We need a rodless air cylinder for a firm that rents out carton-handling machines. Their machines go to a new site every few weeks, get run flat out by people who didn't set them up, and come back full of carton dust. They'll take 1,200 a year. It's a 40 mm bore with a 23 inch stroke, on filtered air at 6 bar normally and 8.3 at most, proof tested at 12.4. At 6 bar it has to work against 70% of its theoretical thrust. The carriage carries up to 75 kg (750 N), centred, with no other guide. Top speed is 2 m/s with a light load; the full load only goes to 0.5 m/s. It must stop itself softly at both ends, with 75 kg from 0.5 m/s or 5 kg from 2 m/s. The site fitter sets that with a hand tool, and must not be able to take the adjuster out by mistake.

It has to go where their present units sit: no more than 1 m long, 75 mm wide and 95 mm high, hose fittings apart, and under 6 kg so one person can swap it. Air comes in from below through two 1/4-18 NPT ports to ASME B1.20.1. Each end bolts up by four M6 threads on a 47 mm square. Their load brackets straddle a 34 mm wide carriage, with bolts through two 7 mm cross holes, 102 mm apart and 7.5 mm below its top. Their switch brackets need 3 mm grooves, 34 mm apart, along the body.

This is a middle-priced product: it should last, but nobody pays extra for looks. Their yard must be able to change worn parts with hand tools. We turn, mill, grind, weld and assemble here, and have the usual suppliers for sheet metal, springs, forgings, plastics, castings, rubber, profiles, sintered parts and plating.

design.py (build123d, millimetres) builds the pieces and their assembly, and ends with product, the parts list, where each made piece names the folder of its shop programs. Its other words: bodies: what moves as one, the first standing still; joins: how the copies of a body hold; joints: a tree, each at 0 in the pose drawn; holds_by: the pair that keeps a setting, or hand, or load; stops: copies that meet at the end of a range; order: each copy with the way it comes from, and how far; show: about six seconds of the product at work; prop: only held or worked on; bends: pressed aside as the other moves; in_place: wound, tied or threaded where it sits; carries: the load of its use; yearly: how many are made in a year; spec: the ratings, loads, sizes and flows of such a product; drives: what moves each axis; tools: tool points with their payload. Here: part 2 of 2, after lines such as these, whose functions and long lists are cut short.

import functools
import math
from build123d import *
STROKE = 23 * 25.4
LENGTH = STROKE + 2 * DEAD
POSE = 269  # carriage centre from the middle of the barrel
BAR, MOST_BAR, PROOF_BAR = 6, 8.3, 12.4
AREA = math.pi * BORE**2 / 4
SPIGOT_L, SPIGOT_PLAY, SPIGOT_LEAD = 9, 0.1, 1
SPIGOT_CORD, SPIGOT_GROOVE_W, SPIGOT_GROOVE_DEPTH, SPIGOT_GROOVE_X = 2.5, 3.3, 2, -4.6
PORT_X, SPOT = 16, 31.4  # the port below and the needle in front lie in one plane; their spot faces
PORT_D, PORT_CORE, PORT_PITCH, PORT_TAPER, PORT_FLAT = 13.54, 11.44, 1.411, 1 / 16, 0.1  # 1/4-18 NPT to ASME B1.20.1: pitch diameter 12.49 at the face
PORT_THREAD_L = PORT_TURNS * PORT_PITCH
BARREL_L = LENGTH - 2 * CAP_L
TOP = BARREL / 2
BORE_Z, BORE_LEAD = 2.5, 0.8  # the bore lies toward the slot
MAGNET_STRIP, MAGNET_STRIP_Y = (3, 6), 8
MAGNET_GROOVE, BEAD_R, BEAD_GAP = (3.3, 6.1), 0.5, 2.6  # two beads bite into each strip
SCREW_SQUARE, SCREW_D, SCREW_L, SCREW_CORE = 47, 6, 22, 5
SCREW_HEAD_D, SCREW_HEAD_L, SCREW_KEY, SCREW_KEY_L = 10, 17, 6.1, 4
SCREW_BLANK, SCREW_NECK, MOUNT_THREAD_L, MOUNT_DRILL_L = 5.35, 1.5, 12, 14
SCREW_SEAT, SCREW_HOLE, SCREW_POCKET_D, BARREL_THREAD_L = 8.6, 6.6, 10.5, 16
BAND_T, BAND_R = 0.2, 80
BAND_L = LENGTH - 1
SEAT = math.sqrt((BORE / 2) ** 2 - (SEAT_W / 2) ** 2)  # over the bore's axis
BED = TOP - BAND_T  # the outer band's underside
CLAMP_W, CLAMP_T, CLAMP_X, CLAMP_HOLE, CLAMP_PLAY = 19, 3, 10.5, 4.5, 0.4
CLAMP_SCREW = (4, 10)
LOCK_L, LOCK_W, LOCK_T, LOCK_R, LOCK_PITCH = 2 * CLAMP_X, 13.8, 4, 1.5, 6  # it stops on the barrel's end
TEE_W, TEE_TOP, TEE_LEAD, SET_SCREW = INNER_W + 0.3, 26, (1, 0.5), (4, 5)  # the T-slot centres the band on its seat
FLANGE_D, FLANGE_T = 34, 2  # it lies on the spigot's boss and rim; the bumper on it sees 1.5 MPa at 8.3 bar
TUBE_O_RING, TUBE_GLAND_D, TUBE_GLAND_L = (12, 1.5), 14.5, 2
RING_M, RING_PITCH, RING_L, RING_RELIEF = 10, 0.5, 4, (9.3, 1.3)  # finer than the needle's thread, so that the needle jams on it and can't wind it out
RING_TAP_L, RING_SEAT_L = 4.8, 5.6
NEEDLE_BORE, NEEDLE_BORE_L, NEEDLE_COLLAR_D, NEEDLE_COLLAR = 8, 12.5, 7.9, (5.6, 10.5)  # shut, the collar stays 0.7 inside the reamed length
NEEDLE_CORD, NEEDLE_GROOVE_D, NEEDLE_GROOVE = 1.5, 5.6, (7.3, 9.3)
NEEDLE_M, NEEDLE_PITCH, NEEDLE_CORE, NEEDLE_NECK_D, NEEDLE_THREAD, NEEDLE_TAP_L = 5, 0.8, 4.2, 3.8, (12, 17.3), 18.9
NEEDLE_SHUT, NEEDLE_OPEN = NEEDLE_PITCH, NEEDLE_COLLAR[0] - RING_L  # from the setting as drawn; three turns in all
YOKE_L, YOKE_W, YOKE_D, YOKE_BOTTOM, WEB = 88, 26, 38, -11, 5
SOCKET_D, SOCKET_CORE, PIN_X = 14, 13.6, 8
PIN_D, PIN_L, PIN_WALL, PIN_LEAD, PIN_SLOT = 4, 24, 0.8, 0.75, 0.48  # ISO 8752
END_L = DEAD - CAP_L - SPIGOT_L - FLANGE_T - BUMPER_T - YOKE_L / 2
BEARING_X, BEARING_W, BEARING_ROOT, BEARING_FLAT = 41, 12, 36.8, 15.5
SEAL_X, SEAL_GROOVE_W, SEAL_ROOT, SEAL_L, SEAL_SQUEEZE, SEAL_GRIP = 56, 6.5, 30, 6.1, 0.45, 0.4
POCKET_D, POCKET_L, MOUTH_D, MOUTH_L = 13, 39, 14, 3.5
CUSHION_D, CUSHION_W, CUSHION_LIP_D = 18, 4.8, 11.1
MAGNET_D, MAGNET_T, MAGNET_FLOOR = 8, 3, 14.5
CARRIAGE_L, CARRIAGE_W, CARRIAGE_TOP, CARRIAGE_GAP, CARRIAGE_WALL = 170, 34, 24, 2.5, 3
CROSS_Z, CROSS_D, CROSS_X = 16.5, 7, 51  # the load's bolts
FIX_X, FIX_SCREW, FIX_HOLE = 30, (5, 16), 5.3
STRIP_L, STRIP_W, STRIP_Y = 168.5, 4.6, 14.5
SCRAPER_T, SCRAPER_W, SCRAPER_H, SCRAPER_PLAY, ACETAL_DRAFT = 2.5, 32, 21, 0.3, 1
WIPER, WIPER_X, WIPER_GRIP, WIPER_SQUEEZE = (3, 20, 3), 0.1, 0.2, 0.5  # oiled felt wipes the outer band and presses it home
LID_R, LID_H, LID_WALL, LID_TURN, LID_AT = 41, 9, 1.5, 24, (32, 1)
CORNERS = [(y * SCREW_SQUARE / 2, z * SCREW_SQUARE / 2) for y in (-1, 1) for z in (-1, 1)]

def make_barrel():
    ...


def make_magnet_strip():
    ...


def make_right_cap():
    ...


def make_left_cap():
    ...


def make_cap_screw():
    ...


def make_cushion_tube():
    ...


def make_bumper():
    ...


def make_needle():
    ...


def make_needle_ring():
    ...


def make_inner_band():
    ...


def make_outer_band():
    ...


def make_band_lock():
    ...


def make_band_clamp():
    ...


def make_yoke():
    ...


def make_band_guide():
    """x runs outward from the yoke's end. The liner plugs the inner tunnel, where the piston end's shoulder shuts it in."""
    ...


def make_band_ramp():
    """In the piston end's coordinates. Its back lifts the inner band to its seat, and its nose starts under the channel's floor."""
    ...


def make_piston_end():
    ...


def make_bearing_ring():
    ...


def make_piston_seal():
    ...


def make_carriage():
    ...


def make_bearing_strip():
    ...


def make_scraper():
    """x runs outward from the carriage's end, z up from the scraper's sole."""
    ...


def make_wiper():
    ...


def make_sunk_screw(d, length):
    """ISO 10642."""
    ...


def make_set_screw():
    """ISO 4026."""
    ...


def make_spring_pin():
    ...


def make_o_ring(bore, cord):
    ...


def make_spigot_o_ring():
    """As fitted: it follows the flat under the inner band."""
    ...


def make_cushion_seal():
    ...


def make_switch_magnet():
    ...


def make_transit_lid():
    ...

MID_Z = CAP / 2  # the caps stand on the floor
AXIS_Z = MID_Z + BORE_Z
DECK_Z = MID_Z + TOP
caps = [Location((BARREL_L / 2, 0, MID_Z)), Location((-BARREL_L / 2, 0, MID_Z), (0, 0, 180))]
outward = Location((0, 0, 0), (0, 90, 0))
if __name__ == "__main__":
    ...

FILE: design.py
    tubes = [cap * Location((-SPIGOT_L, 0, BORE_Z), (0, -90, 0)) for cap in caps]
    needles = [Location((end * (BARREL_L / 2 + PORT_X), -SPOT, MID_Z), (90, 0, 0)) for end in (1, -1)]
    ends = [Location((POSE, 0, AXIS_Z), (0, 0, turn)) * Location((YOKE_L / 2, 0, 0)) for turn in (0, 180)]
    halves = [Location((POSE, 0, DECK_Z), (0, 0, turn)) for turn in (0, 180)]
    magnet_strip, cap_screw, cushion_tube, bumper = make_magnet_strip(), make_cap_screw(), make_cushion_tube(), make_bumper()
    needle, needle_ring, band_lock, band_clamp = make_needle(), make_needle_ring(), make_band_lock(), make_band_clamp()
    spigot_o_ring, tube_o_ring, needle_o_ring = make_spigot_o_ring(), make_o_ring(*TUBE_O_RING), make_o_ring(5.5, NEEDLE_CORD)
    set_screw, clamp_screw, carriage_screw = make_set_screw(), make_sunk_screw(*CLAMP_SCREW), make_sunk_screw(*FIX_SCREW)
    piston_end, bearing_ring, piston_seal, cushion_seal = make_piston_end(), make_bearing_ring(), make_piston_seal(), make_cushion_seal()
    switch_magnet, spring_pin, bearing_strip, scraper = make_switch_magnet(), make_spring_pin(), make_bearing_strip(), make_scraper()
    band_guide, band_ramp, wiper = make_band_guide(), make_band_ramp(), make_wiper()
    assembly = Compound(children=[
        Location((0, 0, MID_Z)) * make_barrel(),  # Barrel-1
        *[Location((0, side * MAGNET_STRIP_Y, MID_Z + BED - MAGNET_GROOVE[1])) * magnet_strip for side in (-1, 1)],  # Magnet strip
        caps[0] * make_right_cap(),  # Right cap-1
        caps[1] * make_left_cap(),  # Left cap-1
        *[cap * Location((SCREW_SEAT, y, z)) * outward * cap_screw for cap in caps for y, z in CORNERS],  # Cap screw
        *[cap * Location(Plane.YZ.offset(SPIGOT_GROOVE_X)) * Location((0, BORE_Z, 0)) * spigot_o_ring for cap in caps],  # Spigot O-ring
        *[tube * cushion_tube for tube in tubes],  # Cushion tube
        *[tube * Location((0, 0, -TUBE_GLAND_L / 2)) * tube_o_ring for tube in tubes],  # Tube O-ring
        *[tube * Location((0, 0, FLANGE_T)) * bumper for tube in tubes],  # Bumper
        *[place * needle for place in needles],  # Needle
        *[place * Location((0, 0, -sum(NEEDLE_GROOVE) / 2)) * needle_o_ring for place in needles],  # Needle O-ring
        *[place * needle_ring for place in needles],  # Needle ring
        Location((0, 0, AXIS_Z + SEAT - BAND_T / 2)) * make_inner_band(),  # Inner band-1
        Location((0, 0, MID_Z + BED + BAND_T / 2)) * make_outer_band(),  # Outer band-1
        *[cap * Location((CLAMP_X, 0, TEE_TOP - LOCK_T)) * band_lock for cap in caps],  # Band lock
        *[cap * Location((CLAMP_X + x, 0, BORE_Z + SEAT + SET_SCREW[1])) * set_screw for cap in caps for x in (-LOCK_PITCH, LOCK_PITCH)],  # Set screw
        *[cap * Location((0, 0, TOP)) * band_clamp for cap in caps],  # Band clamp
        *[cap * Location((CLAMP_X, 0, TOP + CLAMP_T)) * clamp_screw for cap in caps],  # Clamp screw
        Location((POSE, 0, AXIS_Z)) * make_yoke(),  # Yoke-1
        *[end * band_guide for end in ends],  # Band guide
        *[end * piston_end for end in ends],  # Piston end
        *[end * band_ramp for end in ends],  # Band ramp
        *[end * Location((-PIN_X, -PIN_L / 2, 0), (90, 0, 90)) * spring_pin for end in ends],  # Spring pin
        *[end * Location((BEARING_X + BEARING_W / 2, -MAGNET_FLOOR, 0), (90, 0, 0)) * switch_magnet for end in ends],  # Switch magnet
        *[end * Location((BEARING_X + BEARING_W / 2, 0, 0)) * bearing_ring for end in ends],  # Bearing ring
        *[end * Location((SEAL_X, 0, 0)) * piston_seal for end in ends],  # Piston seal
        *[end * Location((END_L - MOUTH_L - CUSHION_W, 0, 0)) * outward * cushion_seal for end in ends],  # Cushion seal
        halves[0] * make_carriage(),  # Carriage-1
        *[half * Location((0, -STRIP_Y, CARRIAGE_GAP)) * bearing_strip for half in halves],  # Bearing strip
        *[half * Location((CARRIAGE_L / 2, 0, SCRAPER_PLAY)) * scraper for half in halves],  # Scraper
        *[half * Location((CARRIAGE_L / 2 + WIPER_X, 0, -WIPER_SQUEEZE)) * wiper for half in halves],  # Wiper
        *[half * Location((x, -CARRIAGE_W / 2, CROSS_Z), (90, 0, 0)) * carriage_screw for half in halves for x in (-FIX_X, FIX_X)],  # Carriage screw
        halves[0] * Location((*LID_AT, CARRIAGE_TOP)) * make_transit_lid(),  # Transit lid-1
    ])


def copies(name, *numbers):
    return [f"{name}-{n}" for n in numbers or (1, 2)]


def made(folder, material, finish, **more):
    return {"folder": folder, "material": material, "finish": finish, **more}


def thread(male, d, pitch, start, end):
    return {"male": male, "d": d, "pitch": pitch, "from": start, "to": end}


def piston_end_steps(n, way):
    return [{"put": [f"Band guide-{n}"], "from": [way, 0, 0], "travel": 12}, {"group": f"piston end {n}", "steps": [
        {"put": [f"Piston end-{n}"]},
        {"put": [f"Switch magnet-{n}"], "from": [0, -way, 0], "travel": 10},
        {"put": [f"Bearing ring-{n}"], "from": [0, 0, -1], "travel": 40},
        {"put": [f"Piston seal-{n}"], "from": [way, 0, 0], "travel": 15},
        {"put": [f"Cushion seal-{n}"], "from": [way, 0, 0], "travel": 10},
        {"put": [f"Band ramp-{n}"], "from": [0, 0, 1], "travel": 10}]},
        {"put": [f"@piston end {n}"], "from": [way, 0, 0], "travel": 20},
        {"put": [f"Spring pin-{n}"], "from": [0, -way, 0], "travel": 30}]


def cap_steps(n, cap, way):
    return [{"group": f"cap {n}", "steps": [
        {"put": [cap]},
        {"group": f"tube {n}", "steps": [
            {"put": [f"Cushion tube-{n}"]},
            {"put": [f"Tube O-ring-{n}"], "from": [way, 0, 0], "travel": 18},
            {"put": [f"Bumper-{n}"], "from": [-way, 0, 0], "travel": 45}]},
        {"put": [f"@tube {n}"], "from": [-way, 0, 0], "travel": 20},
        {"put": [f"Spigot O-ring-{n}"], "from": [-way, 0, 0], "travel": 50},
        {"group": f"needle {n}", "steps": [{"put": [f"Needle-{n}"]}, {"put": [f"Needle O-ring-{n}"], "from": [0, 1, 0], "travel": 20}]},
        {"put": [f"@needle {n}"], "from": [0, -1, 0], "travel": 28},
        {"put": [f"Needle ring-{n}"], "from": [0, -1, 0], "travel": 8}]},
        {"put": [f"@cap {n}"], "from": [way, 0, 0], "travel": 80},
        {"put": copies("Cap screw", *range(4 * n - 3, 4 * n + 1)), "from": [way, 0, 0], "travel": 42},
        {"put": [f"Band lock-{n}"], "from": [way, 0, 0], "travel": 30}]


def scraper_steps(n):
    return [{"group": f"scraper {n}", "steps": [{"put": [f"Scraper-{n}"]}, {"put": [f"Wiper-{n}"], "from": [0, 0, -1], "travel": 6}]},
            {"put": [f"@scraper {n}"], "from": [0, 0, -1], "travel": 25}]


def port_mouth(way):
    return [way * (BARREL_L / 2 + PORT_X), 0, MID_Z - SPOT + 3]


def chamber(way):
    return [way * (BARREL_L / 2 - SPIGOT_L - 8), 0, AXIS_Z - 15]


SIDES = ((1, "Right cap-1", 1, "right"), (2, "Left cap-1", -1, "left"))
LEFT_END, RIGHT_END = -STROKE / 2 - POSE, STROKE / 2 - POSE
TURN = 360 / NEEDLE_PITCH
NITRILE = {"material": "rubber NBR", "finish": "black rubber"}

product = {
    "name": "Rodless air cylinder, bore 40, stroke 23 in",
    "yearly": 1200,
    "pieces": {
        "Barrel": made("barrel", "aluminium 6063-T6", "anodised aluminium",
                       threads=[thread(False, SCREW_D, 1, [e * BARREL_L / 2, y, z], [e * (BARREL_L / 2 - BARREL_THREAD_L), y, z]) for e in (-1, 1) for y, z in CORNERS]),
        **{cap[:-2]: made(f"{side}_cap", "aluminium A380", "aluminium",
                          threads=[thread(False, NEEDLE_M, NEEDLE_PITCH, [PORT_X, way * (NEEDLE_BORE_L - SPOT), 0], [PORT_X, way * (NEEDLE_TAP_L - SPOT), 0]),
                                   thread(False, RING_M, RING_PITCH, [PORT_X, -way * SPOT, 0], [PORT_X, way * (RING_TAP_L - SPOT), 0]),
                                   thread(False, PORT_D, PORT_PITCH, [PORT_X, 0, -SPOT], [PORT_X, 0, PORT_THREAD_L - SPOT])])
           for n, cap, way, side in SIDES},
        "Cap screw": made("cap_screw", "bolt steel 23MnB4", "zinc steel",
                          threads=[thread(True, SCREW_D, 1, [0, 0, -SCREW_NECK], [0, 0, -SCREW_L]),
                                   thread(False, SCREW_D, 1, [0, 0, SCREW_HEAD_L - SCREW_KEY_L], [0, 0, SCREW_HEAD_L - MOUNT_THREAD_L])]),
        "Cushion tube": made("cushion_tube", "acetal (POM)", "white plastic"),
        "Bumper": made("bumper", "rubber NBR", "black rubber"),
        "Needle": made("needle", "brass C360", "brass", threads=[thread(True, NEEDLE_M, NEEDLE_PITCH, [0, 0, -NEEDLE_THREAD[0]], [0, 0, -NEEDLE_THREAD[1]])]),
        "Needle ring": made("needle_ring", "free-cutting steel 11SMnPb30", "zinc steel", threads=[thread(True, RING_M, RING_PITCH, [0, 0, -RING_RELIEF[1]], [0, 0, -RING_L])]),
        "Inner band": made("inner_band", "stainless spring steel 301", "stainless steel", flexible=True),
        "Outer band": made("outer_band", "stainless spring steel 301", "stainless steel", flexible=True),
        "Band lock": made("band_lock", "mild steel S235", "zinc steel"),
        "Band clamp": made("band_clamp", "mild steel S235", "yellow zinc steel"),
        "Yoke": made("yoke", "aluminium 6063-T6", "anodised aluminium"),
        "Piston end": made("piston_end", "aluminium 6061-T6", "anodised aluminium"),
        "Band guide": made("band_guide", "acetal (POM)", "white plastic"),
        "Band ramp": made("band_ramp", "acetal (POM)", "white plastic"),
        "Bearing ring": made("bearing_ring", "acetal (POM)", "white plastic", flexible=True),
        "Piston seal": made("piston_seal", "rubber NBR", "black rubber"),
        "Carriage": made("carriage", "aluminium 6063-T6", "anodised aluminium"),
        "Bearing strip": made("bearing_strip", "acetal (POM)", "black plastic"),
        "Scraper": made("scraper", "acetal (POM)", "black plastic"),
        "Wiper": made("wiper", "felt", "dark grey felt"),
        "Magnet strip": {"bought": "flexible ferrite magnet strip 3 x 6", "material": "rubber-bonded ferrite", "finish": "#2b2522 plastic", "grams": 54},
        "Spigot O-ring": {"bought": "O-ring 35 x 2.5, NBR 70", **NITRILE, "grams": 0.7},
        "Tube O-ring": {"bought": "ORING 12x1.5"},
        "Needle O-ring": {"bought": "ORING 5.5x1.5"},
        "Cushion seal": {"bought": "one-way pneumatic cushion seal 12 x 18 x 4.8, NBR", **NITRILE, "grams": 0.6},
        "Switch magnet": {"bought": "MAGNET 8x3"},
        "Spring pin": {"bought": "slotted spring pin ISO 8752 4 x 24, heavy duty, 11.24 kN", "material": "spring steel", "finish": "oiled spring steel", "grams": 1.411},
        # Set screws, carriage screws and needle rings go in with medium threadlocker.
        "Set screw": {"bought": "ISO4026 M4x5"},
        "Clamp screw": {"bought": "ISO10642 M4x10", "finish": "zinc steel"},
        "Carriage screw": {"bought": "ISO10642 M5x16", "finish": "blackened steel"},
        "Transit lid": {"bought": "polyethylene transit lid", "material": "HDPE", "finish": "#d9485c plastic", "grams": 11, "prop": True},
    },
    "bodies": {
        "frame": ["Barrel-1"],
        "carriage": ["Yoke-1", "Carriage-1", "Transit lid-1", *copies("Carriage screw", 1, 2, 3, 4),
                     *[c for name in ("Band guide", "Piston end", "Band ramp", "Spring pin", "Switch magnet", "Bearing ring", "Piston seal", "Cushion seal",
                                     "Bearing strip", "Scraper", "Wiper") for c in copies(name)]],
        **{f"{side} needle": [f"Needle-{n}", f"Needle O-ring-{n}"] for n, cap, way, side in SIDES},
    },
    # The band guides are shut in by the piston ends, and the ramps in their pockets by the inner band.
    "joins": [
        ["Transit lid-1", "Carriage-1", "rests"],  # it is packing, which stretch film holds and which comes off before use
        *[join for n, cap, way, side in SIDES for join in (
            [f"Cushion tube-{n}", cap, "snap"], [f"Bumper-{n}", f"Cushion tube-{n}", "press"],
            [f"Spring pin-{n}", "Yoke-1", "press"], [f"Spring pin-{n}", f"Piston end-{n}", "press"], [f"Switch magnet-{n}", f"Piston end-{n}", "glue"],
            [f"Bearing ring-{n}", f"Piston end-{n}", "snap"],
            [f"Bearing strip-{n}", "Carriage-1", "press"], [f"Scraper-{n}", "Carriage-1", "press"], [f"Wiper-{n}", f"Scraper-{n}", "press"])],
    ],
    "joints": [
        {"name": "stroke", "type": "slide", "on": "frame", "moves": "carriage", "at": [POSE, 0, AXIS_Z], "axis": [1, 0, 0], "range": [LEFT_END, RIGHT_END]},
        *[{"name": f"{side} cushion", "type": "screw", "on": "frame", "moves": f"{side} needle", "at": [way * (BARREL_L / 2 + PORT_X), -SPOT, MID_Z], "axis": [0, 1, 0],
           "pitch": NEEDLE_PITCH, "range": [-NEEDLE_OPEN * TURN, NEEDLE_SHUT * TURN], "holds_by": [f"Needle O-ring-{n}", cap]} for n, cap, way, side in SIDES],
    ],
    "stops": [
        {"joint": "stroke", "at": RIGHT_END, "between": ["Piston end-1", "Bumper-1"]},
        {"joint": "stroke", "at": LEFT_END, "between": ["Piston end-2", "Bumper-2"]},
        *[stop for n, cap, way, side in SIDES for stop in (
            {"joint": f"{side} cushion", "at": NEEDLE_SHUT * TURN, "between": [f"Needle-{n}", cap]},
            {"joint": f"{side} cushion", "at": -NEEDLE_OPEN * TURN, "between": [f"Needle-{n}", f"Needle ring-{n}"]})],
    ],
    "bends": [
        *[["Inner band-1", c] for c in ("Yoke-1", *copies("Band guide"), *copies("Band ramp"), *copies("Piston end"), *copies("Piston seal"), *copies("Bearing ring"))],
        *[["Outer band-1", c] for c in ("Yoke-1", *copies("Band guide"), *copies("Scraper"), *copies("Wiper"))],
    ],
    # Supply: air at 6 bar, 8.3 at most, to the two ports from the host's 5/2 valve. There are no electric parts.
    # The host holds the cylinder by the M6 threads in its ends, and leaves the ports underneath free.
    # Speed and payload are each the most alone; together, the limits of the cushions and the bearing strips hold.
    "drives": [{"joint": "stroke", "by": ["Barrel-1", "Piston end-1"], "rated": round(BAR * AREA / 10), "peak": round(MOST_BAR * AREA / 10), "speed": 2000, "brake": False}],
    "tools": [{"on": "Carriage-1", "at": [POSE, 0, DECK_Z + CARRIAGE_TOP], "payload_kg": 75}],
    "carries": [{"on": ["Carriage-1"], "newtons": 750}],
    "order": [
        {"put": ["Barrel-1"]},
        {"put": copies("Magnet strip"), "from": [0, 0, 1], "travel": 10},
        {"group": "piston", "steps": [{"put": ["Yoke-1"]}, *piston_end_steps(1, 1), *piston_end_steps(2, -1),
                                      {"put": ["Inner band-1"], "in_place": "threaded"}]},  # in the open, down one channel and up the other
        {"put": ["@piston"], "from": [1, 0, 0], "travel": BAND_L},
        *cap_steps(1, "Right cap-1", 1),
        *cap_steps(2, "Left cap-1", -1),
        {"put": copies("Set screw"), "from": [0, 0, 1], "travel": 15},
        {"put": copies("Set screw", 3, 4), "from": [0, 0, 1], "travel": 15},  # while the inner band is drawn taut by its hole
        {"put": ["Outer band-1"], "in_place": "threaded"},
        {"group": "carriage", "steps": [
            {"put": ["Carriage-1"]},
            {"put": copies("Bearing strip"), "from": [0, 0, -1], "travel": 8},
            *scraper_steps(1), *scraper_steps(2)]},
        {"put": ["@carriage"], "from": [0, 0, 1], "travel": 30},
        {"put": copies("Carriage screw"), "from": [0, -1, 0], "travel": 20},
        {"put": copies("Carriage screw", 3, 4), "from": [0, 1, 0], "travel": 20},
        {"put": copies("Band clamp"), "from": [0, 0, 1], "travel": 10},
        {"put": ["Clamp screw-1"], "from": [0, 0, 1], "travel": 15},
        {"put": ["Clamp screw-2"], "from": [0, 0, 1], "travel": 15},  # while a hook through the T-slot draws the outer band taut
        {"put": ["Transit lid-1"], "from": [0, 0, 1], "travel": 10},
    ],
    "show": [
        {"move": {"stroke": LEFT_END}, "seconds": 2},
        {"move": {"stroke": RIGHT_END}, "seconds": 2},
        {"move": {"stroke": -POSE}, "seconds": 1},
        {"move": {"stroke": 0}, "seconds": 1},
    ],
    "spec": {
        "size": [LENGTH, None, None],
        "grams": 5200,
        "mates": [["Right cap-1", "1/4 NPT"], ["Left cap-1", "1/4 NPT"], ["Cap screw-1", "M6"]],
        "work": [{"drive": "stroke", "by": "fluid", "out": "stroke", "travel": STROKE, "newtons": round(0.7 * BAR * AREA / 10), "rated": round(BAR * AREA / 10)}],
        "flows": [flow for n, cap, way, side in SIDES for flow in (
            {"of": "air", "bar": MOST_BAR, "in": port_mouth(way), "out": chamber(way), "open": {"stroke": -POSE}, "bore": 6},
            {"of": "air", "bar": MOST_BAR, "in": chamber(way), "out": port_mouth(way), "bore": 0.3,
             "open": {"stroke": way * (STROKE / 2 - 10) - POSE, f"{side} cushion": -NEEDLE_OPEN * TURN},
             "shut": {"stroke": way * (STROKE / 2 - 10) - POSE, f"{side} cushion": NEEDLE_SHUT * TURN}})],
        "loads": [{"in": "Barrel-1", "bar": PROOF_BAR}, {"on": "Carriage-1", "newtons": round(MOST_BAR * AREA / 10), "way": [1, 0, 0], "at": [POSE, 0, DECK_Z + CROSS_Z]}],
    },
}
